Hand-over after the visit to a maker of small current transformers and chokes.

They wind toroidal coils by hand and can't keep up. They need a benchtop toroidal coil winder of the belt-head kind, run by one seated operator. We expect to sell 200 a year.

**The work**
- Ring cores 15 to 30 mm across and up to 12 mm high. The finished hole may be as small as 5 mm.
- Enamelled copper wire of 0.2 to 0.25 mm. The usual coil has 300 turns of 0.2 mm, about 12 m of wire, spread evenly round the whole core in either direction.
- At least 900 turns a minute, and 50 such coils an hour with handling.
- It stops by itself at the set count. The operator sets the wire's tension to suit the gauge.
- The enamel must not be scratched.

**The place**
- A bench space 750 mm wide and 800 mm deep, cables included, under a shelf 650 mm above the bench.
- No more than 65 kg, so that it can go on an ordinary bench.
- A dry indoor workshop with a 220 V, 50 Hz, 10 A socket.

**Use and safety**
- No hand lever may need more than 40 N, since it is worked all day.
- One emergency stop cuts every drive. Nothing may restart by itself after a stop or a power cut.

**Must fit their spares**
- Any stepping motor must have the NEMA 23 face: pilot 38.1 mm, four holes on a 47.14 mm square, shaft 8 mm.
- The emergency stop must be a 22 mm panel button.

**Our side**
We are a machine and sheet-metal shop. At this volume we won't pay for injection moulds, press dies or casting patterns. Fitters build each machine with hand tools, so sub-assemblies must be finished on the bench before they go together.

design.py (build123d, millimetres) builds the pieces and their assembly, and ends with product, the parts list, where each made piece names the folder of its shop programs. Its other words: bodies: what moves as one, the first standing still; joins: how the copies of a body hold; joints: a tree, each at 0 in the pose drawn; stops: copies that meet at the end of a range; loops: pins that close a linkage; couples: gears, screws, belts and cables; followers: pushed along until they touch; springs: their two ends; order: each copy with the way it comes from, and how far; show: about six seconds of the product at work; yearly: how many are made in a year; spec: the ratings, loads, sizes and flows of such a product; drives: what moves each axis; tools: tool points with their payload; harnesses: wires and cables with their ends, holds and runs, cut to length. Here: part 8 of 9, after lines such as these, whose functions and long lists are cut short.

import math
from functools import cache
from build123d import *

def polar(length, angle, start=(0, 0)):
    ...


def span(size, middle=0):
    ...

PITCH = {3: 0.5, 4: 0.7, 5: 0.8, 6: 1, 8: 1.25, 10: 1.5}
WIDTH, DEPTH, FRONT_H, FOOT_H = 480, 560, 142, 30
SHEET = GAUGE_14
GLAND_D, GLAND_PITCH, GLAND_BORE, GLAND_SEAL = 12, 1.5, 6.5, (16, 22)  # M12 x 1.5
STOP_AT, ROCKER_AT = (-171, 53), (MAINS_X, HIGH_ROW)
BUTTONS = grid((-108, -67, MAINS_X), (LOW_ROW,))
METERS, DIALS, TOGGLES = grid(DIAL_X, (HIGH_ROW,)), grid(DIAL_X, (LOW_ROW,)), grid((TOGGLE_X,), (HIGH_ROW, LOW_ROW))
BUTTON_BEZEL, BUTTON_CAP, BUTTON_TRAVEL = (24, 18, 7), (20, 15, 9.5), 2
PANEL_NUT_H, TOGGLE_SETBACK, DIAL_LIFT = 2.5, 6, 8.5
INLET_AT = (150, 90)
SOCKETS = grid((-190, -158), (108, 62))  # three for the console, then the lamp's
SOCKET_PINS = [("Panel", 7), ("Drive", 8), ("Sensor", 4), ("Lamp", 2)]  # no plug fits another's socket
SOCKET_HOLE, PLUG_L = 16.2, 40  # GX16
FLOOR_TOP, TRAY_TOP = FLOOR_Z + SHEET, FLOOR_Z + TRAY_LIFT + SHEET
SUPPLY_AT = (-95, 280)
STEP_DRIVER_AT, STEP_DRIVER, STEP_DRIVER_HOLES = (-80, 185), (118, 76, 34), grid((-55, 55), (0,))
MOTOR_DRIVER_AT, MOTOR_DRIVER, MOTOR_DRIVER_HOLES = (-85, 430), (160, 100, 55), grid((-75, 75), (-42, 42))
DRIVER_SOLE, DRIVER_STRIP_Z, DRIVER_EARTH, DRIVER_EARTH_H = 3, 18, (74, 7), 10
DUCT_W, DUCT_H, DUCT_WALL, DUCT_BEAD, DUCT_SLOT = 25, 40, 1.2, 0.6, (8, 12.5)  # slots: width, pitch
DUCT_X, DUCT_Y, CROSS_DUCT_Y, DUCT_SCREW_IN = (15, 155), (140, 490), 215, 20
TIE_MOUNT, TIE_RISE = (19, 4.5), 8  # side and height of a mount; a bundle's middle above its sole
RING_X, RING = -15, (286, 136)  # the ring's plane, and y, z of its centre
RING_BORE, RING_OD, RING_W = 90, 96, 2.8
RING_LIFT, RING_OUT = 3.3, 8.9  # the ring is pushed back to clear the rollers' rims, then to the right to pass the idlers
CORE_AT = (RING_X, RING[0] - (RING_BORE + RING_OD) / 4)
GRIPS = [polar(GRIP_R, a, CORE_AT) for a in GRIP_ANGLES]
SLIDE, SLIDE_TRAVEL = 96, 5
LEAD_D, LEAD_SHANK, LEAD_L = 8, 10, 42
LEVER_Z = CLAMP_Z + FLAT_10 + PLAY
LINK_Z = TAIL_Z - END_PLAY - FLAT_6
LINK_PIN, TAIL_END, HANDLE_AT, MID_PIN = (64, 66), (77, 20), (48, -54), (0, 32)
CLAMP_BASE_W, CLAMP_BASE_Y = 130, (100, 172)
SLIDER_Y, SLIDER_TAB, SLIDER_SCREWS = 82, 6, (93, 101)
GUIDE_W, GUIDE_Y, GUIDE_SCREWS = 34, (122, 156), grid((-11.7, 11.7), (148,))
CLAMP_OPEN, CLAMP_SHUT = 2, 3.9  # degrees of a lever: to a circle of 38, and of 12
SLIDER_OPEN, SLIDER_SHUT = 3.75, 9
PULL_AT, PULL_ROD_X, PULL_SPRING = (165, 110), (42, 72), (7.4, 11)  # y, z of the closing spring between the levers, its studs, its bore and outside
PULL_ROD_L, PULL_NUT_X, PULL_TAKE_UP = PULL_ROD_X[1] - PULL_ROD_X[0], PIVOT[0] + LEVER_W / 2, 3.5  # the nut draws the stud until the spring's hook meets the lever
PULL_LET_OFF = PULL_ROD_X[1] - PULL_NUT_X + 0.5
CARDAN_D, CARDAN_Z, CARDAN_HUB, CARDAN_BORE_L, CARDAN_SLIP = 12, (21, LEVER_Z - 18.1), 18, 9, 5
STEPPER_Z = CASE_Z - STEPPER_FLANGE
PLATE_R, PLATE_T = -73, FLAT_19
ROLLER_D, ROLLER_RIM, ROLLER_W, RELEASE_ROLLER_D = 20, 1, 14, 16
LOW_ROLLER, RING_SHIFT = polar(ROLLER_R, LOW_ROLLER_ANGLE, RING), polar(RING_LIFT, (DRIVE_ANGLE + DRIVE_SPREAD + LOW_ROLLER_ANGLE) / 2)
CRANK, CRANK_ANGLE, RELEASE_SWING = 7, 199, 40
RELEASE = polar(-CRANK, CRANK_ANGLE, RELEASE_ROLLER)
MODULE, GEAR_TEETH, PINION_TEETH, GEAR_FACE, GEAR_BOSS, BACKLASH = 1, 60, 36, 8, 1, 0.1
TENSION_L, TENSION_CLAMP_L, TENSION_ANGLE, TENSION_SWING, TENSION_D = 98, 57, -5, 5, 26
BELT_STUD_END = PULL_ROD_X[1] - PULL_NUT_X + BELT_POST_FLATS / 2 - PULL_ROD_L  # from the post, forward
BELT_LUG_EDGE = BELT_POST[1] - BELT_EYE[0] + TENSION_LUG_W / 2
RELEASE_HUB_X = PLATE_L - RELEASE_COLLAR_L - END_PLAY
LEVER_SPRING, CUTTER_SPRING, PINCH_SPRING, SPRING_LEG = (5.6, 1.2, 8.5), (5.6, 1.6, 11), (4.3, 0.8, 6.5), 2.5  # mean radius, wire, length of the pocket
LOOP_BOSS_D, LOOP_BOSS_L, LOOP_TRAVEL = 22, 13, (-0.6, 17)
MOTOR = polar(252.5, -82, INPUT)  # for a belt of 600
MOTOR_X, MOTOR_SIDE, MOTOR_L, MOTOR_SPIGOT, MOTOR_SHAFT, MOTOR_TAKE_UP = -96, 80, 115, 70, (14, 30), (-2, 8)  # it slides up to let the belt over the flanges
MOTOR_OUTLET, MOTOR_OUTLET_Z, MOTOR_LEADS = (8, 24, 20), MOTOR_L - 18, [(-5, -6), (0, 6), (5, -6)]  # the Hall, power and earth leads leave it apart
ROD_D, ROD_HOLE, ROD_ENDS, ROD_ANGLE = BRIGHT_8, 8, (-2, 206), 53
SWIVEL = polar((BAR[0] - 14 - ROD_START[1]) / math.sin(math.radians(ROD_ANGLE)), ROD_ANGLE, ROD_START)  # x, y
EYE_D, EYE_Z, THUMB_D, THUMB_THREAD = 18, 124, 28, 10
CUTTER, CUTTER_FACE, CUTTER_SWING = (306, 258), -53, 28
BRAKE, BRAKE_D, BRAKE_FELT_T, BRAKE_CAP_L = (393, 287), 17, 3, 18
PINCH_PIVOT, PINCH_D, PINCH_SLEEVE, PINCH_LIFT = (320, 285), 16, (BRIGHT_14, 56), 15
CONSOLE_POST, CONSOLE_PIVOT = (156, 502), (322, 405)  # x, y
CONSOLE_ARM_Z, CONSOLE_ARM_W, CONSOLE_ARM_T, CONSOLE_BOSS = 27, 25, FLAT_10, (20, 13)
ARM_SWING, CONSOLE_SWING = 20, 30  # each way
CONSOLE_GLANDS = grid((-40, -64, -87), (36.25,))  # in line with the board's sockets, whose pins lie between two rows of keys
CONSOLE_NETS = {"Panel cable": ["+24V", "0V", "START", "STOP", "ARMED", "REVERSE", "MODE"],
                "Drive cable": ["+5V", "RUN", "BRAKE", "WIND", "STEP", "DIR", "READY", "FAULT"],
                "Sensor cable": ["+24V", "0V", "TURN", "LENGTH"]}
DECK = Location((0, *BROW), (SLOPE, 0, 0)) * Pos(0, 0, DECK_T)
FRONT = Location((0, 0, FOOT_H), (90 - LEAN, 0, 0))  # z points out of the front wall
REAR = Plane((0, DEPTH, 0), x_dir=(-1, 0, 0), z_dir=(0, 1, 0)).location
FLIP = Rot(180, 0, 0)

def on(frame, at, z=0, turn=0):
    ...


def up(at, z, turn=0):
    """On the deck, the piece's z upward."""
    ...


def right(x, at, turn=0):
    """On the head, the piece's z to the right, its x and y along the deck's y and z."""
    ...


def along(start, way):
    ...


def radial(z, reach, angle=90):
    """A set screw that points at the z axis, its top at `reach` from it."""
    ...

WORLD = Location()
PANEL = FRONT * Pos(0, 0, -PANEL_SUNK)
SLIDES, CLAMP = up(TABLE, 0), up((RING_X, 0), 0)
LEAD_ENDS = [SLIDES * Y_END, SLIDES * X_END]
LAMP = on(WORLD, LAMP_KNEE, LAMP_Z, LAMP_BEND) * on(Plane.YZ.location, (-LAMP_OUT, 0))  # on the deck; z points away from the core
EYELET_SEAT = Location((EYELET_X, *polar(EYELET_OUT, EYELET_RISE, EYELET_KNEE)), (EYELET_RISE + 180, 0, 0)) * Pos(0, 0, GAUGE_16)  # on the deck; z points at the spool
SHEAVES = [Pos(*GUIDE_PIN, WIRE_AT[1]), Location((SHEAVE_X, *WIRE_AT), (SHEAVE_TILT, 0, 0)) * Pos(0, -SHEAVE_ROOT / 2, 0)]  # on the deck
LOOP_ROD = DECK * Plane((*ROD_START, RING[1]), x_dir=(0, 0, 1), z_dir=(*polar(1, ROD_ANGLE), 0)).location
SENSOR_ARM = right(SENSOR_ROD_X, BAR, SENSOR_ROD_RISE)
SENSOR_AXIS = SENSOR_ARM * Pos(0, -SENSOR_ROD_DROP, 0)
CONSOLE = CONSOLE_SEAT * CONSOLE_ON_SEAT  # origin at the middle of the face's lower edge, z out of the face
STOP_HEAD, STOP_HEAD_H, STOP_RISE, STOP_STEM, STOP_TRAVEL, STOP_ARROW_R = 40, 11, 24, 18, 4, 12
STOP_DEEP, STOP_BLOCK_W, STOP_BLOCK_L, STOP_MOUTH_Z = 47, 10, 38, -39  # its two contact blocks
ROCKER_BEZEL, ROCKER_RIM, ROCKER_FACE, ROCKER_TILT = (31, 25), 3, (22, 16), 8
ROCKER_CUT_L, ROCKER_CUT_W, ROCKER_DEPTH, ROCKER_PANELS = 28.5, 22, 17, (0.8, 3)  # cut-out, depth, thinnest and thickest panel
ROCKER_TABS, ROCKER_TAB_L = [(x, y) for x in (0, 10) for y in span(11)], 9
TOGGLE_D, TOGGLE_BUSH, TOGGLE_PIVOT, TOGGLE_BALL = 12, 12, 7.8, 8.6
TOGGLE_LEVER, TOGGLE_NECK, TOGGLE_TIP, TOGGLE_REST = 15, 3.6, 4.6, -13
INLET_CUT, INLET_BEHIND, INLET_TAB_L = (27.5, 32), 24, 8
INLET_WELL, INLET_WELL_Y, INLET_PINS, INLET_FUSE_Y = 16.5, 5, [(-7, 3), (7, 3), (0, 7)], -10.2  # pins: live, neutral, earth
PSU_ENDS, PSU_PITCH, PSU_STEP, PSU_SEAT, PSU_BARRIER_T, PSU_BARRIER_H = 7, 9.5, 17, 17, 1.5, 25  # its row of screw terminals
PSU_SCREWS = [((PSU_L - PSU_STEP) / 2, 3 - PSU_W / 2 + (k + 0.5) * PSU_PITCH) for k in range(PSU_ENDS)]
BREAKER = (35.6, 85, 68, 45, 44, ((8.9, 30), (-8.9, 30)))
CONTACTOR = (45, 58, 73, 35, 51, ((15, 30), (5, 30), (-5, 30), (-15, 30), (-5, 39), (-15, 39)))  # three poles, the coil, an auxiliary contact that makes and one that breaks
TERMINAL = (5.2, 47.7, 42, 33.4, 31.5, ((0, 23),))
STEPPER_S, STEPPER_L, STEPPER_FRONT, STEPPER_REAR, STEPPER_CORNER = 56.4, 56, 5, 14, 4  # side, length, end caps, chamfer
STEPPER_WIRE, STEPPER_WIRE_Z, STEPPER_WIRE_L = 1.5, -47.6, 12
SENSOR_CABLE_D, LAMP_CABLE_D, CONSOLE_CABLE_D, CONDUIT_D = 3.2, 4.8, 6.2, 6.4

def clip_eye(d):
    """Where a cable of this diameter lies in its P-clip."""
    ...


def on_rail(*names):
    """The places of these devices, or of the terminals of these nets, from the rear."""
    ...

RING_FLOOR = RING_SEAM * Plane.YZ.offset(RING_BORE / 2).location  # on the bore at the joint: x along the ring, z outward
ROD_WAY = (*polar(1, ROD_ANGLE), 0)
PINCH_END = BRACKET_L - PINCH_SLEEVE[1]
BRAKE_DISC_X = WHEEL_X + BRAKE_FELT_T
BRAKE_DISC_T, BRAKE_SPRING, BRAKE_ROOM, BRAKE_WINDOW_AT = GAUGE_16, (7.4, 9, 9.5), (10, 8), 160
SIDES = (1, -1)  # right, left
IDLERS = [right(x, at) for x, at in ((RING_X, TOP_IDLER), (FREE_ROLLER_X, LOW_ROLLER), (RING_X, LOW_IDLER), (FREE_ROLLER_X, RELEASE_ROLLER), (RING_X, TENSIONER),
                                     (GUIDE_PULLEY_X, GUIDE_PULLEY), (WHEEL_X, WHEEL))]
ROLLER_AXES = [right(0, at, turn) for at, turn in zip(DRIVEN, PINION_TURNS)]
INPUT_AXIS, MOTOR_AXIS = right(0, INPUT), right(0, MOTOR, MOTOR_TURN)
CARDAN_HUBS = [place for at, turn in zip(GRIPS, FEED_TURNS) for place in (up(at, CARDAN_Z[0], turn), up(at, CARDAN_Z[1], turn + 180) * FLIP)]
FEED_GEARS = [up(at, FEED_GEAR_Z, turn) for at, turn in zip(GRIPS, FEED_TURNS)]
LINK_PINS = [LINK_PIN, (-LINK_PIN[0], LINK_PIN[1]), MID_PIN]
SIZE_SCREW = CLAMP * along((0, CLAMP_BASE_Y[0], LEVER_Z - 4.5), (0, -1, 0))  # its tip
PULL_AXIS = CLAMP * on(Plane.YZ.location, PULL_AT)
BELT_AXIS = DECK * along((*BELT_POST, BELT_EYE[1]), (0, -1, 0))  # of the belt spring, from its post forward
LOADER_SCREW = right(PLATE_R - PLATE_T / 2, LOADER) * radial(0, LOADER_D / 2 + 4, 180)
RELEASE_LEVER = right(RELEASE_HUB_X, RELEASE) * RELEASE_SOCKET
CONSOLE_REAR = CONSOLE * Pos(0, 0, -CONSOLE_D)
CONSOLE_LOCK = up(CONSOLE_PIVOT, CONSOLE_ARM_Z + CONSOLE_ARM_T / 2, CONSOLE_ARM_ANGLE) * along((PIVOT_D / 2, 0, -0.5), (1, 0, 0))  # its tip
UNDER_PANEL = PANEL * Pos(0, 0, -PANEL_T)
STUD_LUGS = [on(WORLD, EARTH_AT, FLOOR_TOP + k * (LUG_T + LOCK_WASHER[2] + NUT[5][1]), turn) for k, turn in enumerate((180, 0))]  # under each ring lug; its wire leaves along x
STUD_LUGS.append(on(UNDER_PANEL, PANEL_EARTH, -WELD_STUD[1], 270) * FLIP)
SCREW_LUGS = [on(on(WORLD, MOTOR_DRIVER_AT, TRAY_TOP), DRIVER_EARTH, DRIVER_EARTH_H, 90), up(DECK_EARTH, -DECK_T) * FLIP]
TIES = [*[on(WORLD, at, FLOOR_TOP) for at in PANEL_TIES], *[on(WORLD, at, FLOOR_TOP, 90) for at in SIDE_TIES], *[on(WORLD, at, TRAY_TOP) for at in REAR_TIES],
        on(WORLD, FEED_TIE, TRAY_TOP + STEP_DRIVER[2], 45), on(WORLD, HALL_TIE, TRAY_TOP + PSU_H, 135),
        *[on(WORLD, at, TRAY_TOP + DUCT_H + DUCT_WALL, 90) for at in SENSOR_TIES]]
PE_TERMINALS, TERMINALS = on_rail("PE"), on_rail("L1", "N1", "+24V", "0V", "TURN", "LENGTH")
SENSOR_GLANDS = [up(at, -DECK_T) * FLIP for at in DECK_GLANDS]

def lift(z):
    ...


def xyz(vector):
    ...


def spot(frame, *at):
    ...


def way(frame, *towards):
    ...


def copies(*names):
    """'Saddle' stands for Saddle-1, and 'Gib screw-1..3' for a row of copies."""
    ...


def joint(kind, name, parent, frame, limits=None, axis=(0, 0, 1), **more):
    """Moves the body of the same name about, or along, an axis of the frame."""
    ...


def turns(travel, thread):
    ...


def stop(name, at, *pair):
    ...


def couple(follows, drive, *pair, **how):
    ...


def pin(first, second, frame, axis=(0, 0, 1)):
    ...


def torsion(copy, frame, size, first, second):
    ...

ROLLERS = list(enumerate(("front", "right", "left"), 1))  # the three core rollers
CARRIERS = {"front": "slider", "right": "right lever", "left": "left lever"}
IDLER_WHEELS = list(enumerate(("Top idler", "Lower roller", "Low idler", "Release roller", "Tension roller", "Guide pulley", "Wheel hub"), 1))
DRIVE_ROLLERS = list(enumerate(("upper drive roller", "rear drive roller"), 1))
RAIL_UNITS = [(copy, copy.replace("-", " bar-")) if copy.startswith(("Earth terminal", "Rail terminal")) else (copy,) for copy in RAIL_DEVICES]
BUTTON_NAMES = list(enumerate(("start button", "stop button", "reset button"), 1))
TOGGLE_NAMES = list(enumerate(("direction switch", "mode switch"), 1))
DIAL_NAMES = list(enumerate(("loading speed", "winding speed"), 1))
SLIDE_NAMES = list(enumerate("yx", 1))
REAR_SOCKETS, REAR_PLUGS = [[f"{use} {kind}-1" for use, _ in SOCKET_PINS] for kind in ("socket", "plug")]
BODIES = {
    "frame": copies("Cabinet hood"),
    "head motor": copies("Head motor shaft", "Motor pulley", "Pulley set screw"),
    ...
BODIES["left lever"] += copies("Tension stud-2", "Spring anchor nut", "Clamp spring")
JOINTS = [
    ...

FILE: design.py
    joint("screw", "spring nut", "spring stud", PULL_AXIS * lift(PULL_NUT_X), (turns(-PULL_TAKE_UP, 5), turns(PULL_LET_OFF, 5)), pitch=PITCH[5], comes_out=True),
    joint("slide", "slider", "table x", on(CLAMP, (0, GUIDE_Y[0]), LEVER_Z), (-SLIDER_OPEN, SLIDER_SHUT), (0, 1, 0)),
    joint("screw", "size screw", "slider", SIZE_SCREW, (0, turns(CLAMP_BASE_Y[0] - SLIDER_Y + 0.5, 4)), pitch=PITCH[4], comes_out=True),
    joint("hinge", "right link", "right lever", on(CLAMP, LINK_PINS[0], LINK_Z)),
    joint("hinge", "left link", "left lever", on(CLAMP, LINK_PINS[1], LINK_Z)),
    joint("hinge", "feed motor", "frame", up(CORE_AT, STEPPER_Z)),
    joint("screw", "thumb screw", "frame", up(SWIVEL, EYE_Z) * FLIP, (0, turns(RING[1] - ROD_D / 2 - EYE_Z + 0.5, 6)), pitch=PITCH[6], comes_out=True),
    joint("slide", "loop plate", "frame", up(SWIVEL, RING[1]), LOOP_TRAVEL, ROD_WAY, after={"thumb screw": 360}, holds_by=copies("Thumb screw", "Loop rod")),
    joint("hinge", "console arm", "frame", up(CONSOLE_POST, CONSOLE_ARM_Z), span(2 * ARM_SWING), holds_by=copies("Wave washer-1", "Console arm")),
    joint("screw", "console lock", "console arm", CONSOLE_LOCK, (0, turns(8, 6)), pitch=PITCH[6], comes_out=True),
    joint("hinge", "console", "console arm", up(CONSOLE_PIVOT, CONSOLE_ARM_Z), span(2 * CONSOLE_SWING), after={"console lock": 180}, holds_by=copies("Wave washer-2", "Console arm")),
    joint("slide", "emergency stop", "frame", on(PANEL, STOP_AT, STOP_RISE) * FLIP, (0, STOP_TRAVEL)),  # it latches, and is turned to let go
    joint("hinge", "mains switch", "frame", on(PANEL, ROCKER_AT, ROCKER_RIM / 2), (0, 2 * ROCKER_TILT), (0, 1, 0)),
    *[joint("slide", name, "frame", on(PANEL, BUTTONS[k - 1], BUTTON_CAP[2]) * FLIP, (0, BUTTON_TRAVEL)) for k, name in BUTTON_NAMES],
    *[joint("hinge", name, "frame", on(UNDER_PANEL, TOGGLES[k - 1], TOGGLE_PIVOT - TOGGLE_SETBACK), (0, -2 * TOGGLE_REST), (0, 1, 0)) for k, name in TOGGLE_NAMES],
    *[joint("hinge", name, "frame", on(PANEL, DIALS[k - 1]) * FLIP, (-150, 150)) for k, name in DIAL_NAMES],
]

LOOPS = [pin(link, "slider", on(CLAMP, MID_PIN, LINK_Z)) for link in ("right link", "left link")]

COUPLES = [
    couple("input shaft", "head motor", "Input pulley", "Motor pulley", belt="Motor belt-1"),
    *[couple(name, "input shaft", f"Roller pinion-{k}", "Head gear", ratio=-GEAR_TEETH / PINION_TEETH) for k, name in DRIVE_ROLLERS],
    # The rollers run inside the ring, and turn the same way. The upper drive roller and the tension belt's back drive it too
    couple("shuttle", "rear drive roller", "Shuttle ring", "Roller tyre-2", friction=True, ratio=ROLLER_D / RING_BORE),
    couple("lower roller", "shuttle", "Lower roller", "Shuttle ring", friction=True, ratio=RING_BORE / ROLLER_D),
    couple("release roller", "shuttle", "Release roller", "Shuttle ring", friction=True, ratio=RING_BORE / RELEASE_ROLLER_D),
    *[couple(name, "input shaft", wheel, "Belt pulley", belt="Tension belt-1") for name, wheel in (("top idler", "Idler tyre"), ("low idler", "Low idler"), ("tension roller", "Tension roller"))],
    couple("table y", "y screw", "Y lead nut", "Lead screw-1", ratio=PITCH[LEAD_D] / 360),
    couple("table x", "x screw", "X lead nut", "Lead screw-2", ratio=PITCH[LEAD_D] / 360),
    couple("pinch roller", "measuring wheel", "Pinch roller", "Measuring wheel", friction=True),
]

for k, name in ROLLERS:  # each core roller is driven from its gear through a telescopic shaft with two joints
    low, high, gear, roller = CARDAN_HUBS[2 * k - 2], CARDAN_HUBS[2 * k - 1], f"{name} feed gear", f"{name} roller"
    BODIES[CARRIERS[name]] += copies(f"Spindle bush-{k}")
    BODIES |= {gear: copies(f"Feed shaft-{k}", f"Feed gear-{k}", f"Feed gear set screw-{k}", f"Cardan hub-{2 * k - 1}", f"Cardan set screw-{2 * k - 1}"),
               f"{name} lower cross": copies(f"Cardan cross-{2 * k - 1}"), f"{name} sleeve": copies(f"Cardan sleeve-{k}"),
               f"{name} slip shaft": copies(f"Cardan slip shaft-{k}"), f"{name} upper cross": copies(f"Cardan cross-{2 * k}"),
               roller: copies(f"Roller spindle-{k}", f"Core roller-{k}", f"Cardan hub-{2 * k}", f"Cardan set screw-{2 * k}")}
    JOINTS += [joint("hinge", gear, "frame", FEED_GEARS[k - 1]),
               joint("hinge", f"{name} lower cross", gear, low, axis=(1, 0, 0)),
               joint("hinge", f"{name} sleeve", f"{name} lower cross", low, axis=(0, 1, 0)),
               joint("slide", f"{name} slip shaft", f"{name} sleeve", high, (-2, 8), (0, 0, -1)),
               joint("hinge", f"{name} upper cross", f"{name} slip shaft", high, axis=(0, 1, 0)),
               joint("hinge", roller, CARRIERS[name], up(GRIPS[k - 1], LEVER_Z))]
    LOOPS += [pin(f"{name} upper cross", roller, high * Pos(s * (CARDAN_D / 2 - 1.5), 0), (1, 0, 0)) for s in SIDES]
    COUPLES.append(couple(gear, "feed motor", f"Feed gear-{k}", "Stepper pinion", ratio=-1))

STOPS = [
    *[stop("release lever", at, "Release hub", "Release stop pin") for at in (0, RELEASE_SWING)],  # the pin, not the shuttle, takes the spring
    *[stop("cutter", at, "Cutter hub", "Cutter stop pin") for at in (0, CUTTER_SWING)],
    stop("pinch arm", 0, "Pinch roller", "Measuring wheel"), stop("pinch arm", -PINCH_LIFT, "Pinch arm", "Pinch stop screw"),
    *[stop("tension arm", s * TENSION_SWING, "Tension arm", "Tension post") for s in SIDES],
    stop("loop plate", LOOP_TRAVEL[1], "Loop stop pin", "Eye post"),
    stop("table y", -SLIDE_TRAVEL, "Y lead nut", "Thrust collar-1"), stop("table y", SLIDE_TRAVEL, "Y lead nut", "Slide base"),
    stop("table x", -SLIDE_TRAVEL, "Thrust collar-2", "X lead nut"), stop("table x", SLIDE_TRAVEL, "Top slide", "X lead nut"),
    stop("right lever", -CLAMP_OPEN, "Slider stop pin", "Clamp base"), stop("right lever", CLAMP_SHUT, "Clamp stop screw", "Clamp base"),
    *[stop("console arm", s * ARM_SWING, "Console arm", "Arm stop pin") for s in SIDES],
    *[stop("console", s * CONSOLE_SWING, "Swing stop pin", "Console arm") for s in SIDES],
]

SPRINGS = [
    torsion("Lever spring-1", right(RELEASE_HUB_X - LEVER_SPRING[2], RELEASE), LEVER_SPRING, "release lever", "frame"),
    torsion("Cutter spring-1", right(CUTTER_FACE - CUTTER_SPRING[2], CUTTER), CUTTER_SPRING, "frame", "cutter"),
    torsion("Pinch spring-1", right(PINCH_END, PINCH_PIVOT), PINCH_SPRING, "pinch arm", "frame"),
    {"copy": "Clamp spring-1", "from": ["left lever", spot(PULL_AXIS, 0, 0, -PULL_ROD_X[0])], "to": ["spring stud", spot(PULL_AXIS, 0, 0, PULL_ROD_X[0])]},
    {"copy": "Belt spring-1", "from": ["tension arm", spot(BELT_AXIS, 0, 0, BELT_LUG_EDGE)], "to": ["belt stud", spot(BELT_AXIS, 0, 0, BELT_STUD_END)]},
    {"copy": "Drag spring-1", "from": ["frame", spot(right(BRAKE_DISC_X + BRAKE_DISC_T, BRAKE))], "to": ["drag nut", spot(right(BRAKE_DISC_X + BRAKE_DISC_T + BRAKE_SPRING[2], BRAKE))]},
]


# ================================================================ order of assembly
def put(source, travel, *names):
    """The copies come in along the z of the source frame."""
    return {"put": copies(*names), "from": way(source), "travel": travel}


def lead(frame, moves, *names):
    """The copies come in by straight moves, given in the frame from their place outward."""
    return {"put": copies(*names), "path": [xyz((frame * Pos(*move)).position - frame.position) for move in moves]}


def lay(how, *names):
    return {"put": copies(*names), "in_place": how}


def in_turn(source, travel, *names):
    return [put(source, travel, name) for name in names]


def group(name, first, *steps):
    return {"group": name, "steps": [{"put": copies(first)}, *steps]}


def bearing(piece, k):
    return f"{piece} bearing outer ring-{k}", f"{piece} bearing inner ring-{k}"


def guide_roller(k):
    return [put(DECK * SHEAVES[k - 1], 15, *names) for names in ((f"Guide roller-{k}", f"Guide roller inner ring-{k}"), (f"Guide roller screw-{k}",))]


ABOVE, BELOW, RIGHT, LEFT = DECK, DECK * FLIP, right(0, (0, 0)), right(0, (0, 0)) * FLIP
AHEAD, BEHIND = DECK * Rot(90, 0, 0), DECK * Rot(-90, 0, 0)
SIDEWAYS = Rot(0, 90, 0)  # turns a frame's z to its x
TOGGLE_WAY = [(0, 0, -9.5), (1.8, 0, 0), (0, 0, -25)]  # with a step aside for the leaning lever
# With the loop plate drawn back, the release lever open and the belt slack, the shuttle also leaves the finished machine this way:
SHUTTLE_WAY = [(0, *RING_SHIFT), (RING_OUT, 0, 0), (0, -30, 0), (0, -90, 110)]  # off the rollers, to the right, forward past the turn sensor, and up between the core rollers
RELEASE_TURN = {"at": spot(right(PLATE_R, RELEASE)), "axis": way(RIGHT), "angle": RELEASE_SWING}

CABINET_STEPS = [
    group("panel frame", "Panel frame", put(FRONT * FLIP, 10, "Panel clinch nut-1..5")),
    group("service side", "Service side", put(RIGHT, 10, "Cover clinch nut-1..6")),
    group("floor", "Cabinet floor", put(FLIP, 20, "Floor standoff-1..4", "Earth stud")),
    group("electrics", "Electrics plate", put(FLIP, 10, "Plate clinch nut-1..14", "Supply clinch nut-1..2"), put(WORLD, 20, "DIN rail"),
          *[put(WORLD, 20, unit, f"{unit} terminals") for unit in ("Power supply", "Stepper driver", "Brushless driver")],
          put(WORLD, 20, "Wiring duct-1..2", "Cross duct", "Tie mount-8..11"), put(WORLD, 70, "Supply screw-1..2", "Driver screw-1..6", "Rail screw-1..2", "Duct screw-1..6"),
          *[put(WORLD, 20, *unit) for unit in RAIL_UNITS], put(WORLD, 20, "Mains bridge-1..2", "Mains bridge comb-1..2", "Control bridge-1..2", "Control bridge comb-1..2")),
    *[group(name, f"Toggle nut-{k}", lead(FRONT, TOGGLE_WAY, *[f"Toggle switch {part}-{k}" for part in ("bush", "case", "lever")])) for k, name in TOGGLE_NAMES],
    group("panel", "Front panel", put(FRONT * FLIP, 5, "Panel earth stud"), put(FRONT, 20, "Emergency stop body", "Emergency stop head"), *in_turn(FRONT * FLIP, 20, "Emergency stop nut", "Emergency stop contacts"),
          put(FRONT, 40, "Mains switch housing", "Mains switch rocker"), put(FRONT, 20, "Speed display-1..2"),
          put(FRONT, 40, "Push button body-1..3", "Push button cap-1..3"), put(FRONT * FLIP, 50, "Push button nut-1..3"),
          *[lead(FRONT, TOGGLE_WAY, f"@{name}") for _, name in TOGGLE_NAMES],
          lead(FRONT * Rot(0, 180, 0), TOGGLE_WAY, "Toggle nut-3..4"), put(FRONT * FLIP, 30, "Potentiometer body-1..2", "Potentiometer shaft-1..2"),
          *in_turn(FRONT, 30, "Potentiometer washer-1..2", "Potentiometer nut-1..2"), put(FRONT, 30, "Speed knob-1..2", "Speed knob screw-1..2")),
    {"put": copies("Cabinet hood")},
    put(BELOW, 10, "Deck clinch nut-1..4"), put(WORLD, 10, "Foot clinch nut-1..4"), put(REAR * FLIP, 10, "Clip clinch nut-1..3", "Cover clinch nut-7..10"),
    *[lead(WORLD, [(0, 6, 0), (WIDTH, 0, 0)], name) for name in ("Recess frame", "@panel frame")],
    put(RIGHT, WIDTH, "@floor"), put(LEFT, 20, "@service side"), put(RIGHT, 20, "Cabinet side"),
    *in_turn(FLIP, 45, "Rubber foot-1..4", "Foot screw-1..4"),

    *in_turn(REAR, 40, "Mains inlet", "Inlet screw-1..2", "Fuse holder"), lead(WORLD, [(0, -60, 0), (-80, 0, 0), (0, 0, 200)], "Fuse holder nut"),
    *[lead(WORLD, [(0, -60, 0), (60 * s, 0, 0), (0, 0, 200)], *names) for s, names in zip(SIDES, (["Inlet nut-1..2"], REAR_SOCKETS))], put(REAR, 20, "Rear socket nut-1..4"),
    *in_turn(WORLD, 250, "@electrics", "Electrics plate screw-1..4"),
    put(WORLD, 250, "Tie mount-1..4"), lead(WORLD, [(0, 0, 110), (-60, 0, 0), (0, 0, 150)], "Tie mount-5..7"),
    *in_turn(FRONT, 60, "@panel", "Panel screw-1..5"),
    *in_turn(WORLD, 250, "Earth lock washer-3", "Earth nut-1", "Earth lock washer-4", "Earth nut-2", "Earth lock washer-1", "Earth screw-1"),
    *[lead(FRONT, [(0, 0, -60), (0, 200, 0)], name) for name in ("Earth lock washer-5", "Earth nut-3")],
    put(WORLD, 250, "Duct cover-1..2", "Cross duct cover", "Terminal cover"), put(WORLD, 250, "Tie mount-12..13"),
]

TABLE_STEPS = [
    *[group(f"{name} roller", f"Roller spindle-{k}", put(ABOVE, 25, f"Core roller-{k}")) for k, name in ROLLERS],
    group("slider", "Slider", put(ABOVE, 15, "Spindle bush-1", "Middle link"), put(BELOW, 15, "Slider stop pin"), put(ABOVE, 15, "Middle link screw-1..2"), put(AHEAD, 30, "Clamp stop screw")),
    group("right lever", "Right lever", put(ABOVE, 15, "Spindle bush-2", "Lever bush-2"), put(BELOW, 15, "Lever bush-1"), *in_turn(RIGHT, 30, "Tension stud-1", "Knurled nut-1")),
    group("left lever", "Left lever", put(ABOVE, 15, "Spindle bush-3", "Lever bush-4"), put(BELOW, 15, "Lever bush-3"), put(RIGHT, 30, "Tension stud-2"), put(LEFT, 10, "Spring anchor nut")),
    group("top slide", "Top slide", put(LEFT, 10, "Way oiler-2")),
    group("clamp", "Clamp base", *in_turn(ABOVE, 40, "@slider", "Slider guide", "@right lever", "@left lever", "Pivot post-1..2", "Clamp spring", "Top plate"),
          put(BELOW, 40, "Top plate screw-1..4"), *in_turn(BELOW, 25, "Link bush-1..3", "Side link-1", "Side link-2", "Link washer-4..6"),
          *in_turn(ABOVE, 30, "Link washer-1..3", "Link screw-1..3"), *in_turn(BELOW, 25, "Link nut-1..3", "Handle arm-1..2", "Clamp handle-1..2"),
          *in_turn(ABOVE, 30, "Handle arm washer-1..2", "Handle arm screw-1..2"), *in_turn(BELOW, 30, "@top slide", "Clamp base screw-1..4")),
    *[group(f"{axis} screw", f"Lead screw-{k}", *in_turn(LEAD_ENDS[k - 1] * FLIP, 50, f"{axis.upper()} end plate", f"Thrust collar-{k}"), put(ABOVE, 10, f"Collar set screw-{k}"),
            put(LEAD_ENDS[k - 1], 20, f"Lobed knob-{k}"), put(ABOVE, 30, f"Knob set screw-{k}")) for k, axis in SLIDE_NAMES],
    group("saddle", "Saddle", put(BELOW, 30, "Y lead nut"), put(ABOVE, 30, "X lead nut"), put(BEHIND, 10, "Way oiler-1")),
    group("table", "Table foot", put(ABOVE, 10, "Slide base"), put(BELOW, 40, "Slide base screw-1..4"), *in_turn(AHEAD, 110, "@saddle", "Gib-1"), put(RIGHT, 60, "Gib screw-1..3"),
          *in_turn(AHEAD, 60, "@y screw", "Y plate screw-1..2"), *in_turn(LEFT, 200, "@clamp", "Gib-2"), put(BEHIND, 110, "Gib screw-4..6"),
          put(RIGHT, 60, "@x screw"), put(RIGHT, 30, "X plate screw-1..4")),
    group("stepper", "Stepper plate", put(BELOW, 30, *[f"Stepper motor {part}" for part in ("caps", "stator", "shaft", "leads")]), put(BELOW, 70, "Stepper screw-1..4"),
          put(ABOVE, 20, "Stepper pinion"), put(BEHIND, 50, "Pinion set screw")),
    group("core drive", "Gear case", *in_turn(ABOVE, 40, "Feed bush-1..3", "Feed shaft-1..3"), put(BELOW, 25, "Feed gear-1..3"),
          *[put(FEED_GEARS[k - 1] * radial(0, 0), 6, f"Feed gear set screw-{k}") for k, _ in ROLLERS], put(BELOW, 25, "@stepper")),
]

HEAD_STEPS = [
    group("top idler", "Top idler", put(RIGHT, 25, "Idler tyre"), *[put(RIGHT, 20, *bearing("Idler", n)) for n in (1, 1 + len(IDLERS))]),
    *[group(wheel.lower(), wheel, *[put(RIGHT, 20, *bearing("Idler", n)) for n in (k, k + len(IDLERS))]) for k, wheel in IDLER_WHEELS[1:]],
    group("measuring wheel", "Measuring wheel", put(RIGHT, 20, "@wheel hub"), put(LEFT, 10, "Wheel target-1..4")),
    group("pinch arm", "Pinch arm", put(LEFT, 10, "Pinch shaft")),
    group("wire feed", "Feed bracket", put(BELOW, 15, "Feed post"), *in_turn(LEFT, 30, "Pinch stop nut", "Pinch stop screw"),
          put(LEFT, 20, "Pinch sleeve", "Length sensor"), put(RIGHT, 20, "Length sensor nut", "Drag stud"), put(ABOVE, 12, "Sensor lock screw"), put(RIGHT, 40, "Wheel axle"), put(LEFT, 30, "Wheel axle nut"),
          put(RIGHT, 90, "@pinch arm"), *in_turn(RIGHT, 25, "@measuring wheel", "Idler screw-7"), put(BELOW, 15, "Pinch roller"), put(RIGHT, 25, "Pinch pin"),
          *in_turn(LEFT, 25, "Pinch spring", "Pinch collar"), put(ABOVE, 10, "Pinch set screw"),
          *in_turn(RIGHT, 30, "Drag felt-1", "Drag felt-2", "Drag disc", "Drag spring", "Drag nut")),
    group("cutter lever", "Cutter hub", put(RIGHT, 10, "Blade dowel-1..2"), *in_turn(ABOVE, 15, "Cutter lever", "Cutter ball knob")),
    group("cutter", "Cutter block", *in_turn(RIGHT, 30, "Cutter stop pin", "Cutter spring", "@cutter lever", "Cutter blade", "Cutter shim", "Cutter pivot screw"),
          put(BEHIND, 50, "Anvil"), put(ABOVE, 15, "Anvil screw-1..2"), *guide_roller(2)),
    group("eyelet", "Eyelet bracket", put(DECK * EYELET_SEAT, 10, "Wire eyelet")),
    group("shelf", "Head shelf", *in_turn(ABOVE, 20, "Cutter base", "@cutter", "Guide pin"), *guide_roller(1), put(BELOW, 30, "Cutter block screw-1..2"), put(BEHIND, 130, "@wire feed"),
          put(BELOW, 20, "Feed post screw", "Head back"), put(ABOVE, 20, "Head back screw-1..2"), *in_turn(BEHIND, 12, "@eyelet", "Eyelet bracket screw-1..2")),
    group("release collar", "Release collar", put(RIGHT, 25, "Ball plunger-1..2")),
    group("release shaft", "Release shaft", *in_turn(RIGHT, 30, "Short stud-1", "@release roller", "Idler screw-4")),
    group("tension arm", "Tension arm", put(RIGHT, 25, "Short stud-2", "Tension arm bush")),
    *[group(name, f"Drive roller-{k}", lay("poured", f"Roller tyre-{k}")) for k, name in DRIVE_ROLLERS],
    group("shuttle", "Shuttle ring", put(right(RING_X, RING) * RING_FLOOR * FLIP, 5, "Shuttle tongue")),
    group("loop rod", "Loop boss", put(LOOP_ROD, 25, "Loop rod"), put(ABOVE, 15, "Loop stop pin")),
    group("loop plate", "Loop plate", put(RIGHT, 10, "@loop rod"), *in_turn(LEFT, 20, "Loop shoe", "Loop plate screw-1..2", "Loop felt"),
          put(LOOP_ROD, 130, "Eye post"), put(BELOW, 15, "Thumb screw"), *in_turn(ABOVE, 35, "Swivel block", "Swivel screw"),
          *in_turn(RIGHT, 15, "Lamp bracket", "Lamp bracket screw"), put(DECK * LAMP, 25, "Work lamp"), put(DECK * LAMP * FLIP, 10, "Lamp nut")),
    group("turn sensor", "Sensor clamp", put(SENSOR_AXIS * SIDEWAYS, 80, "Sensor rod"), put(SENSOR_AXIS * radial(0, 0, 270), 15, "Sensor rod screw"),
          *in_turn(LEFT, 15, "Sensor bracket", "Sensor bracket screw", "Turn sensor"), put(LEFT, 20, "Turn sensor nut-1"), put(RIGHT, 15, "Turn sensor nut-2")),
    group("guard", "Belt guard", put(ABOVE, 10, "Guard top"), put(RIGHT, 10, "Guard gusset")),
    group("head", "Head plate", put(RIGHT, 25, "Roller barrel-1..2", "Input barrel", "Release barrel"), *in_turn(LEFT, 15, "@release collar", "Release stop pin"),
          put(RIGHT, 25, "Pedestal"), put(LEFT, 40, "Head plate bolt-1..3"),
          put(LEFT, 15, "Roller wave washer-1..2", "Input wave washer"),
          put(LEFT, 15, *bearing("Roller", 1), *bearing("Roller", 3), *bearing("Input", 1)), put(RIGHT, 110, "Roller shaft-1..2", "Input shaft"),
          put(RIGHT, 35, *bearing("Roller", 2), *bearing("Roller", 4), *bearing("Input", 2)),
          *[put(ROLLER_AXES[k - 1] * SIDEWAYS, 6, f"Roller key-{2 * k - 1}..{2 * k}") for k, _ in DRIVE_ROLLERS], put(BEHIND, 6, "Gear key", "Pulley key"),
          *in_turn(LEFT, 45, "Roller pinion-1..2", "Head gear", "Input pulley"), put(RIGHT, 30, "Belt pulley"),
          put(RIGHT, 70, "Stud nut-1..4"), put(RIGHT, 100, "Idler stud-1..3", "Guide stud", "Loading guide", "Tension post", "Cheek post", "Pulley stud", "Keeper pin", "Support bar"),
          put(LEFT, 15, "Stud cap-1..4", "Guard post-1..2", "Keeper nut"), put(LOADER_SCREW, 10, "Loading guide screw"),
          *in_turn(RIGHT, 60, "@tension arm", "Guide post-1..2", "Guide plate"), put(LEFT, 80, "Guide plate screw-1..2"),
          *in_turn(RIGHT, 30, "@guide pulley", "@top idler", "@low idler", "@tension roller", "@upper drive roller", "@rear drive roller", "@lower roller",
                   "Idler screw-1..3", "Idler screw-5..6"),
          *[put(side, 15, *[f"{piece}-{k}" for k in numbers]) for side, numbers in ((LEFT, (1, 3)), (RIGHT, (2, 4, 6))) for piece in ("End washer", "Shaft end screw")],
          lead(DECK, SHUTTLE_WAY, "@shuttle"), put(RIGHT, 110, "@release shaft") | {"turn": RELEASE_TURN},  # hung on the fixed rollers, and locked by the fourth
          *in_turn(LEFT, 25, "Lever spring", "Release hub"), put(BELOW, 15, "Release set screw"), *in_turn(RELEASE_LEVER, 15, "Release lever", "Release ball knob"),
          lay("threaded", "Tension belt"), *in_turn(RIGHT, 80, "Tension sleeve", "Tension knob", "Pulley guard", "Pulley guard screw-1..2"),
          put(RIGHT, 130, "Bar collar"), put(ABOVE, 10, "Bar set screw-1"),
          put(ABOVE, 60, "@shelf"), put(ABOVE, 20, "Shelf screw-1..3"), *in_turn(RIGHT, 20, "Head cheek", "Cheek screw-1..2"),
          *in_turn(RIGHT, 130, "@turn sensor", "@loop plate"), put(ABOVE, 10, "Swivel lock screw"), put(SENSOR_ARM * radial(0, 0), 10, "Bar set screw-2")),
]

CONSOLE_STEPS = [
    group("board", "Console board", put(CONSOLE, 15, "Count display", "Program display-1..2", "Function key switch-1..6", "Number key switch-1..10")),
    group("console foot", "Console pivot", put(BELOW, 30, "Swing stop pin"), put(ABOVE, 10, "Console bracket")),
    group("console back", "Console back", put(CONSOLE, 10, "Back clinch nut-1..4"), put(CONSOLE * FLIP, 15, "Cable gland-1..3"), put(CONSOLE, 15, "Gland nut-1..3")),
    group("console", "Console case", put(CONSOLE, 10, "Case clinch nut-1..4"), *in_turn(CONSOLE, 15, "Board standoff-1..6", "Console overlay"),
          *in_turn(CONSOLE * FLIP, 50, "@board", "Board screw-1..6"), put(CONSOLE * SIDEWAYS, 10, "Console end-1"), put(CONSOLE * SIDEWAYS * FLIP, 10, "Console end-2"),
          *in_turn(CONSOLE * FLIP, 15, "@console back", "Console back screw-1..8", "@console foot", "Console bracket screw-1..4")),
]

DECK_STEPS = [
    group("deck", "Deck", put(ABOVE, 15, "Grease nipple", "Table dowel-1..2", "Console post"), put(BELOW, 25, "Console post bolt"), put(ABOVE, 35, "Arm stop pin"),
          *in_turn(BELOW, 15, "Earth lock washer-2", "Earth screw-2"),
          *in_turn(BELOW, 50, "@core drive", "Gear case screw-1..3"),
          *[put(ABOVE, 15, f"Cardan hub-{2 * k - 1}..{2 * k}", f"Cardan cross-{2 * k - 1}..{2 * k}", f"Cardan sleeve-{k}", f"Cardan slip shaft-{k}") for k, _ in ROLLERS],
          put(ABOVE, 100, "@table"), *in_turn(ABOVE, 20, "Table washer-1..4", "Table screw-1..4"), *in_turn(ABOVE, 30, *[f"@{name} roller" for _, name in ROLLERS]),
          *[put(hub * radial(0, 0), 6, f"Cardan set screw-{k}") for k, hub in enumerate(CARDAN_HUBS, 1)],
          put(BEHIND, 330, "@head"), put(BELOW, 15, "Pedestal dowel-1..2", "Deck gland-1..2"), put(ABOVE, 20, "Pedestal screw-1..2"), *in_turn(BELOW, 30, "Motor bracket", "Pedestal bolt-1..2"),
          put(RIGHT, 60, "Belt spring post"), put(BELOW, 20, "Spring post screw"), lead(DECK, [(0, 20, 0), (60, 0, 0)], "Tension stud-3"),
          lead(DECK, [(0, -8, 0), (60, 0, 0)], "Knurled nut-2"), put(RIGHT, 60, "Belt spring"),
          put(RIGHT, 70, "Head motor case", "Head motor shaft"), *in_turn(LEFT, 30, "Motor washer-1..4", "Motor screw-1..4", "Motor pulley"),
          put(MOTOR_AXIS * radial(0, 0, 180), 15, "Pulley set screw"),
          lay("threaded", "Motor belt"), lead(DECK, [(0, 0.9, 0), (-60, 0, 0)], "@guard"), *in_turn(LEFT, 45, "Guard screw-1..2", "Handwheel", "End washer-5", "Shaft end screw-5")),
    put(ABOVE, 130, "@deck"), put(ABOVE, 15, "Deck screw-1..4"),
    *in_turn(ABOVE, 30, "Console arm", "Wave washer-1", "Pivot washer-1", "Pivot nut-1", "@console"), *in_turn(BELOW, 20, "Wave washer-2", "Pivot washer-2", "Pivot nut-2"),
    put(CONSOLE_LOCK, 15, "Console lock screw"), put(REAR, 20, *REAR_PLUGS),
    *in_turn(LEFT, 15, "Head cable clip-1..3", "Clip screw-1..3"), *in_turn(BEHIND, 15, "Conduit clip", "Clip screw-4"),
    *in_turn(REAR, 15, "Rear cable clip-1..2", "Panel cable clip", "Clip screw-5..7"),
    *in_turn(LEFT, 15, "Side cover", "Cover screw-1..6"), *in_turn(REAR, 15, "Rear cover", "Cover screw-7..10"),
]


# ================================================================ wiring
# Supplies: 220 V 50 Hz, 2 A, from the fused inlet through the two-pole rocker to the rail; 24 V 4.5 A from the enclosed supply, of which the controls take 0.4 A
#   through a 2 A fuse in the rear wall; 5 V 0.5 A on the console board.
# Earth: from the inlet to its own stud, on to the rail's earth terminals, and from these to supply, driver, head motor, front panel and deck.
#   A fourth terminal earths the supply's 0 V, so that controls, sensors and console are on protective extra-low voltage. Mains wires are sleeved where they share a duct.
# Head motor, 300 W: brushless driver on 220 V behind breaker and contactor; its power and Hall leads run apart to the driver.
# Feed motor, 2.8 A: stepper driver on 24 V behind the contactor's third pole; its own four leads.
# Emergency stop: both contacts in series with the contactor's coil. The contactor holds itself in by an auxiliary contact, so after a stop or a loss of mains only
#   the reset button brings the drives back. Dropping out, it closes the head driver's brake input, and the console loses its "armed" signal.
# Speed knobs: to the brushless driver through the relay, each with its read-out.
# Start and stop buttons, direction and mode switches: inputs of the console board, by the panel cable.
# Run, brake, speed choice, step and direction: outputs of the console board, by the drive cable, which brings back the driver's ready and fault signals.
# Turn and length sensors, 24 V, PNP for the board's dividers to 0 V: through the deck to a plug pair each, to rail terminals, and on to the console board by the sensor cable.
# Lamp, 24 V 1 W: its own plug in the rear wall.
LEFT_SIDE, RIGHT_SIDE = 1, -1  # of the rail
(LEFT_DUCT, RIGHT_DUCT), (LEFT_X, RIGHT_X) = copies("Wiring duct-1..2"), DUCT_X
MAINS_Z, CONTROL_Z = TRAY_TOP + 11, TRAY_TOP + 27  # the two layers in a duct
WIRED = "Panel screw-5"  # the cabinet is wired from above, before the deck goes on
DECKED = "Deck screw-4"  # what the deck carries is connected through the service openings once it is down, and parted there before it is lifted


def end(copy, by, frame, **more):
    return {"on": copies(copy)[0], "by": by, "at": spot(frame), "out": way(frame), **more}


def pinned(copy, by, places, out=(0, 0, -1)):
    """Single wires that end side by side at these places, numbered in this order."""
    middle = sum((place.position for place in places), Vector()) / len(places)
    return {"on": copies(copy)[0], "by": by, "at": xyz(middle), "out": way(places[0], *out), "pins": {str(n): spot(place) for n, place in enumerate(places, 1)}}


def lugs(copy, frame, spots, z, by="solder"):
    return pinned(copy, by, [on(frame, at, z) for at in spots])


def ring_lug(copy, seat):
    return {"on": copies(copy)[0], "by": "ring M5", "at": spot(seat), "out": way(seat, 1, 0, 0), "row": way(seat)}


def mouths(copy, side, places, device=TERMINAL, poles=(1,)):
    return pinned(copy, "ferrule", [place * Pos(x, side * device[1] / 2, z) for place in places for n, (x, z) in enumerate(device[5], 1) if n in poles], (0, side, 0))


def supply_screws(*numbers):
    """From the front: +V, +V, -V, -V, earth, N, L."""
    return pinned("Power supply terminals", "fork", [on(WORLD, SUPPLY_AT, TRAY_TOP) * Pos(*PSU_SCREWS[n - 1], PSU_SEAT) for n in numbers], (1, 0, 0))


def driver_plug(driver, by, x):
    at, size = {"Brushless driver": (MOTOR_DRIVER_AT, MOTOR_DRIVER), "Stepper driver": (STEP_DRIVER_AT, STEP_DRIVER)}[driver]
    return end(f"{driver} terminals", f"pluggable {by}", on(WORLD, at, TRAY_TOP) * along((x, 2 - size[1] / 2, DRIVER_STRIP_Z), (0, -1, 0)), row=[1, 0, 0])


def stop_mouths(side, *poles):
    return pinned("Emergency stop contacts", "ferrule", [on(PANEL, STOP_AT) * Pos((n - 1.5) * STOP_BLOCK_W, side * STOP_BLOCK_L / 2, STOP_MOUTH_Z) for n in poles], (0, side, 0))


def socket_cups(k):
    """From seven pins on, the last one stands in the middle."""
    pins = SOCKET_PINS[k - 1][1]
    around = pins - (pins > 6)
    return lugs(REAR_SOCKETS[k - 1], on(REAR, SOCKETS[k - 1], -SHEET), [*[polar(4, 90 + n * 360 / around) for n in range(around)], (0, 0)][:pins], -7.5)


def rear_plug(k):
    plug, kind = REAR_PLUGS[k - 1], f"M17 {SOCKET_PINS[k - 1][1]}"
    return end(REAR_SOCKETS[k - 1], kind, on(REAR, SOCKETS[k - 1], PLUG_L - SHEET), drawn=plug, after=plug)


def ties(*numbers):
    return {f"tie{k}": {"tie": f"Tie mount-{k}", "at": spot(TIES[k - 1], 0, 0, TIE_RISE), "along": way(TIES[k - 1], 1, 0, 0)} for k in numbers}


def clips(piece, places, d):
    return {f"clip{k}": {"by": f"{piece}-{k}", "at": spot(place * clip_eye(d)), "along": way(place * clip_eye(d))} for k, place in enumerate(places, 1)}


def on_deck(*points):
    return [spot(DECK, *at) for at in points]


def breakouts(name, x, *spots):
    """Where branches leave a bundle that lies along y; each spot is y, z."""
    return {f"{name}{k}": {"at": [x, *at], "along": [0, 1, 0]} for k, at in enumerate(spots, 1)}


def run(start, length, finish, *points, duct=None, **more):
    return {"via": [start, length, *map(list, points), finish], **({"in": duct} if duct else {}), **more}


def branch(start, length, finish, x, side, y, z, *points, **more):
    """Leaves the duct at x by its slot at y, to the right or to the left."""
    return run(start, length, finish, (x, y, z), (x - side * (DUCT_W / 2 + 1), y, z), *points, dressed=True, **more)


def chain(net, wire, amps, *pins):
    """Wires from each of these pins to the next."""
    return [[net, a, b, wire, amps] for a, b in zip(pins, pins[1:])]


def harness(name, ends, runs, *chains, holds=None, after=WIRED):
    return {"name": name, "after": after, "ends": ends, "holds": holds or {}, "runs": runs, "wires": sum(chains, [])}


def cores(nets, amps):
    colours = ("brown", "blue", "black", "white", "green", "yellow", "grey", "pink")
    return [[net, str(n), str(n), colour, amps if net in ("+24V", "0V") else 0.02] for n, (net, colour) in enumerate(zip(nets, colours), 1)]


def console_cable(k, name, *runs, holds=None):
    gland = on(CONSOLE_REAR, CONSOLE_GLANDS[k - 1]) * FLIP
    return {"name": name, "after": "Console end-2",
            "ends": {"board": {"board": "Console board-1", "ref": f"J{k}", "fitted_in_place": True}, "plug": rear_plug(k)},
            "holds": {"gland": {"by": f"Cable gland-{k}", "at": spot(gland, 0, 0, 10), "along": way(gland), "after": "@console back"}, **(holds or {})},
            "runs": [run("board", 34, "gland"), *runs],
            "cables": [{"kind": "8x0.25 cable", "d": CONSOLE_CABLE_D, "from": "board", "to": "plug", "cores": cores(CONSOLE_NETS[name], 0.3)}]}


def sensor_plug(signal, mate, side):
    """One half of a sensor's plug pair, behind the rear cover. The two pairs differ in their number of ways."""
    pins, x = SENSOR_PLUGS[signal]
    return {"by": f"JST SM {pins}", "at": [x, 505, 130], "out": [0, 0, side], "row": [1, 0, 0], "mates": mate, "fitted_in_place": True}


def sensor_cable(name, tail, signal, gland, holds, kind, runs):
    seal = SENSOR_GLANDS[gland - 1] * lift(sum(GLAND_SEAL) / 2)
    return {"name": name, "after": "Clip screw-4", "ends": {"sensor": end(name, "lead", tail), "plug": sensor_plug(signal, f"Sensor tails.{signal.lower()}_socket", 1)},
            "holds": holds | {"gland": {"by": f"Deck gland-{gland}", "at": spot(seal), "along": way(seal)}}, "runs": runs,
            "cables": [{"kind": kind, "d": SENSOR_CABLE_D, "from": "sensor", "to": "plug", "cores": cores(("+24V", "0V", signal), 0.03)}]}


SENSOR_PLUGS = {"TURN": (3, 28), "LENGTH": (4, 2)}
LIVE, NEUTRAL, EARTH = [f"1 mm2 {colour}" for colour in ("brown", "blue", "green-yellow")]
PLUS, MINUS, HEAVY_PLUS, HEAVY_MINUS = [f"{size} mm2 {colour}" for size in (0.25, 0.75) for colour in ("red", "black")]
BOND_WIRE = "0.75 mm2 green-yellow"
INPUT_WIRE, OUTPUT_WIRE, SPEED_WIRE, STOP_WIRE = [f"0.25 mm2 {colour}" for colour in ("white", "violet", "grey", "orange")]
HALL_LEAD, POWER_LEAD, EARTH_LEAD = [end("Head motor case", "lead", right(MOTOR_X + MOTOR_OUTLET_Z + x, MOTOR, 180) * along((MOTOR_SIDE / 2 + MOTOR_OUTLET[0], y, 0), (1, 0, 0))) for x, y in MOTOR_LEADS]
STEPPER_OUTLET = up(CORE_AT, STEPPER_Z) * along((0, -STEPPER_S / 2 - STEPPER_WIRE_L, STEPPER_WIRE_Z), (0, -1, 0))
INLET_TABS = on(REAR, INLET_AT, -INLET_BEHIND - INLET_TAB_L)

POWER_HARNESSES = [
    harness("Inlet earth", {"inlet": lugs("Mains inlet", INLET_TABS, INLET_PINS[2:], 0, "spade 6.3"), "stud": ring_lug("Earth stud", STUD_LUGS[0])},
            [run("inlet", 138, "stud", (-165, 503, 95), (-182, 518, 68), (-165, 521, 40))], chain("PE", EARTH, 0, "inlet.1", "stud.1")),
    harness("Mains feed",
            {"inlet": lugs("Mains inlet", INLET_TABS, INLET_PINS[:2], 0, "spade 6.3"), "stud": ring_lug("Earth stud", STUD_LUGS[1]),
             "rocker": lugs("Mains switch housing", on(PANEL, ROCKER_AT), ROCKER_TABS, -ROCKER_DEPTH - ROCKER_TAB_L, "spade 6.3"),
             "rail": mouths("Rail terminal bar-1", RIGHT_SIDE, [on_rail(net)[0] for net in ("L1", "N1")]), "earth": mouths("Earth terminal bar-1", RIGHT_SIDE, PE_TERMINALS[:2]),
             "panel": ring_lug("Panel earth stud", STUD_LUGS[2])},
            [run("inlet", 135, "tie8", (-135, 497, 85)), run("stud", 80, "tie8", (-96, 516, 45)), run("tie8", 141, "tie9", cover="sleeve"),
             run("tie9", 80, "earth", (122, 492, 62), (129, 470, 70)), run("tie9", 110, "rail", (128, 490, 53), (134, 460, 56), (129, 440, 65)),
             run("tie9", 146, "tie5", (170, 499, 52), (195, 472, 45), cover="sleeve"), run("tie5", 147, "tie6", cover="sleeve"), run("tie6", 147, "tie7", cover="sleeve"),
             run("tie7", 145, "rocker", (185, 85, 80), cover="sleeve"), run("tie7", 195, "panel", (190, 90, 42), (160, 45, 44), (135, 18, 58))],
            chain("L", LIVE, 2, "inlet.1", "rocker.1"), chain("N", NEUTRAL, 2, "inlet.2", "rocker.2"), chain("PE", EARTH, 0, "stud.1", "earth.1"),
            chain("PE", EARTH, 0, "earth.2", "panel.1"),
            chain("L1", LIVE, 2, "rocker.3", "rail.1"), chain("N1", NEUTRAL, 2, "rocker.4", "rail.2"), holds=ties(5, 6, 7, 8, 9)),
    harness("Mains loads",
            {"earth": mouths("Earth terminal bar-1", LEFT_SIDE, PE_TERMINALS[:2]), "rail": mouths("Rail terminal bar-2", LEFT_SIDE, on_rail("L1", "N1")),
             "breaker": mouths("Circuit breaker", LEFT_SIDE, on_rail("breaker"), BREAKER, (1, 2)), "contactor": mouths("Contactor", LEFT_SIDE, on_rail("contactor"), CONTACTOR, (1, 2)),
             "driver": driver_plug("Brushless driver", "5.08 2", 50), "sink": ring_lug("Earth screw-1", SCREW_LUGS[0]), "supply": supply_screws(7, 6, 5)},
            [branch("mains1", 58, "earth", LEFT_X, RIGHT_SIDE, 452.5, CONTROL_Z), branch("mains1", 74, "sink", LEFT_X, LEFT_SIDE, 465, MAINS_Z, (-11, 465, MAINS_Z)),
             run("mains1", 10, "mains2", duct=LEFT_DUCT), branch("mains2", 56, "rail", LEFT_X, RIGHT_SIDE, 440, CONTROL_Z),
             branch("mains2", 41, "breaker", LEFT_X, RIGHT_SIDE, 402.5, 74), run("mains2", 72, "mains3", duct=LEFT_DUCT, cover="sleeve"),
             branch("mains3", 66, "contactor", LEFT_X, RIGHT_SIDE, 377.5, 74, cover="sleeve"), branch("mains3", 86, "driver", LEFT_X, LEFT_SIDE, 340, MAINS_Z, (-35, 345, 62), cover="sleeve"),
             branch("mains3", 105, "supply", LEFT_X, LEFT_SIDE, 290, MAINS_Z, cover="sleeve")],
            chain("L1", LIVE, 1.6, "rail.1", "breaker.1"), chain("N1", NEUTRAL, 1.6, "rail.3", "breaker.2"),
            chain("L3", LIVE, 1.6, "contactor.1", "driver.1"), chain("N3", NEUTRAL, 1.6, "contactor.2", "driver.2"), chain("PE", EARTH, 0, "earth.1", "sink.1"),
            chain("L1", LIVE, 0.5, "rail.2", "supply.1"), chain("N1", NEUTRAL, 0.5, "rail.4", "supply.2"), chain("PE", EARTH, 0, "earth.2", "supply.3"),
            holds=breakouts("mains", LEFT_X, (433, CONTROL_Z), (423, CONTROL_Z), (353, MAINS_Z))),
    harness("Contactor feed",
            {"breaker": mouths("Circuit breaker", RIGHT_SIDE, on_rail("breaker"), BREAKER, (1, 2)), "contactor": mouths("Contactor", RIGHT_SIDE, on_rail("contactor"), CONTACTOR, (1, 2))},
            [run("breaker", 77, "contactor", (147, 402.5, 74), (147, 390, 56), (147, 377.5, 74), dressed=True)],
            chain("L2", LIVE, 1.6, "breaker.1", "contactor.1"), chain("N2", NEUTRAL, 1.6, "breaker.2", "contactor.2")),
    harness("Deck earth", {"earth": mouths("Earth terminal bar-3", LEFT_SIDE, PE_TERMINALS[2:3]), "deck": ring_lug("Earth screw-2", SCREW_LUGS[1]) | {"after": "Earth screw-2"}},
            [run("earth", 320, "deck", (42, 446, 90), (70, 470, 150), (90, 420, 195), (40, 381, 220))], chain("PE", EARTH, 0, "earth.1", "deck.1"), after=DECKED),
    harness("Motor earth", {"earth": mouths("Earth terminal bar-3", RIGHT_SIDE, PE_TERMINALS[2:3]), "motor": EARTH_LEAD},
            [run("earth", 270, "motor", (128, 446, 90), (118, 420, 125), (75, 350, 150), (35, 312, 156), (10, 318, 158))], chain("PE", EARTH, 0, "earth.1", "motor.1"), after=DECKED),
    harness("Head motor", {"motor": POWER_LEAD, "driver": driver_plug("Brushless driver", "5.08 3", 30)},
            [run("motor", 150, "driver", (-6, 320, 138), (-30, 315, 105), (-52, 335, 72), cover="sleeve")],
            *[chain(net, f"0.75 mm2 {colour} 600 V", 1.6, f"driver.{n}", f"motor.{n}") for n, (net, colour) in enumerate((("U", "brown"), ("V", "black"), ("W", "grey")), 1)],
            after=DECKED),
    harness("Hall sensors", {"motor": HALL_LEAD, "driver": driver_plug("Brushless driver", "3.81 5", -2)},
            [run("motor", 150, "tie11", (-6, 312, 153), (-16, 283, 124), (-40, 286, 90), cover="sleeve"), run("tie11", 70, "driver", cover="sleeve")],
            *[chain(net, f"AWG24 {colour} 600 V", 0.02, f"driver.{n}", f"motor.{n}")
              for n, (net, colour) in enumerate((("HALL+", "red"), ("HALL-", "black"), ("HU", "orange"), ("HV", "brown"), ("HW", "white")), 1)],
            holds=ties(11), after=DECKED),
    harness("Feed motor", {"motor": end("Stepper motor leads", "lead", STEPPER_OUTLET), "driver": driver_plug("Stepper driver", "5.08 4", -25)},
            [run("motor", 98, "tie10", (-14, 184, 102), (-30, 192, 88), cover="sleeve"), run("tie10", 115, "driver", (-85, 125, 84), (-101, 108, 68), cover="sleeve")],
            *[chain(net, f"AWG22 {colour}", 2.8, f"motor.{n}", f"driver.{n}") for n, (net, colour) in enumerate((("A+", "black"), ("A-", "green"), ("B+", "red"), ("B-", "blue")), 1)],
            holds=ties(10), after=DECKED),
]
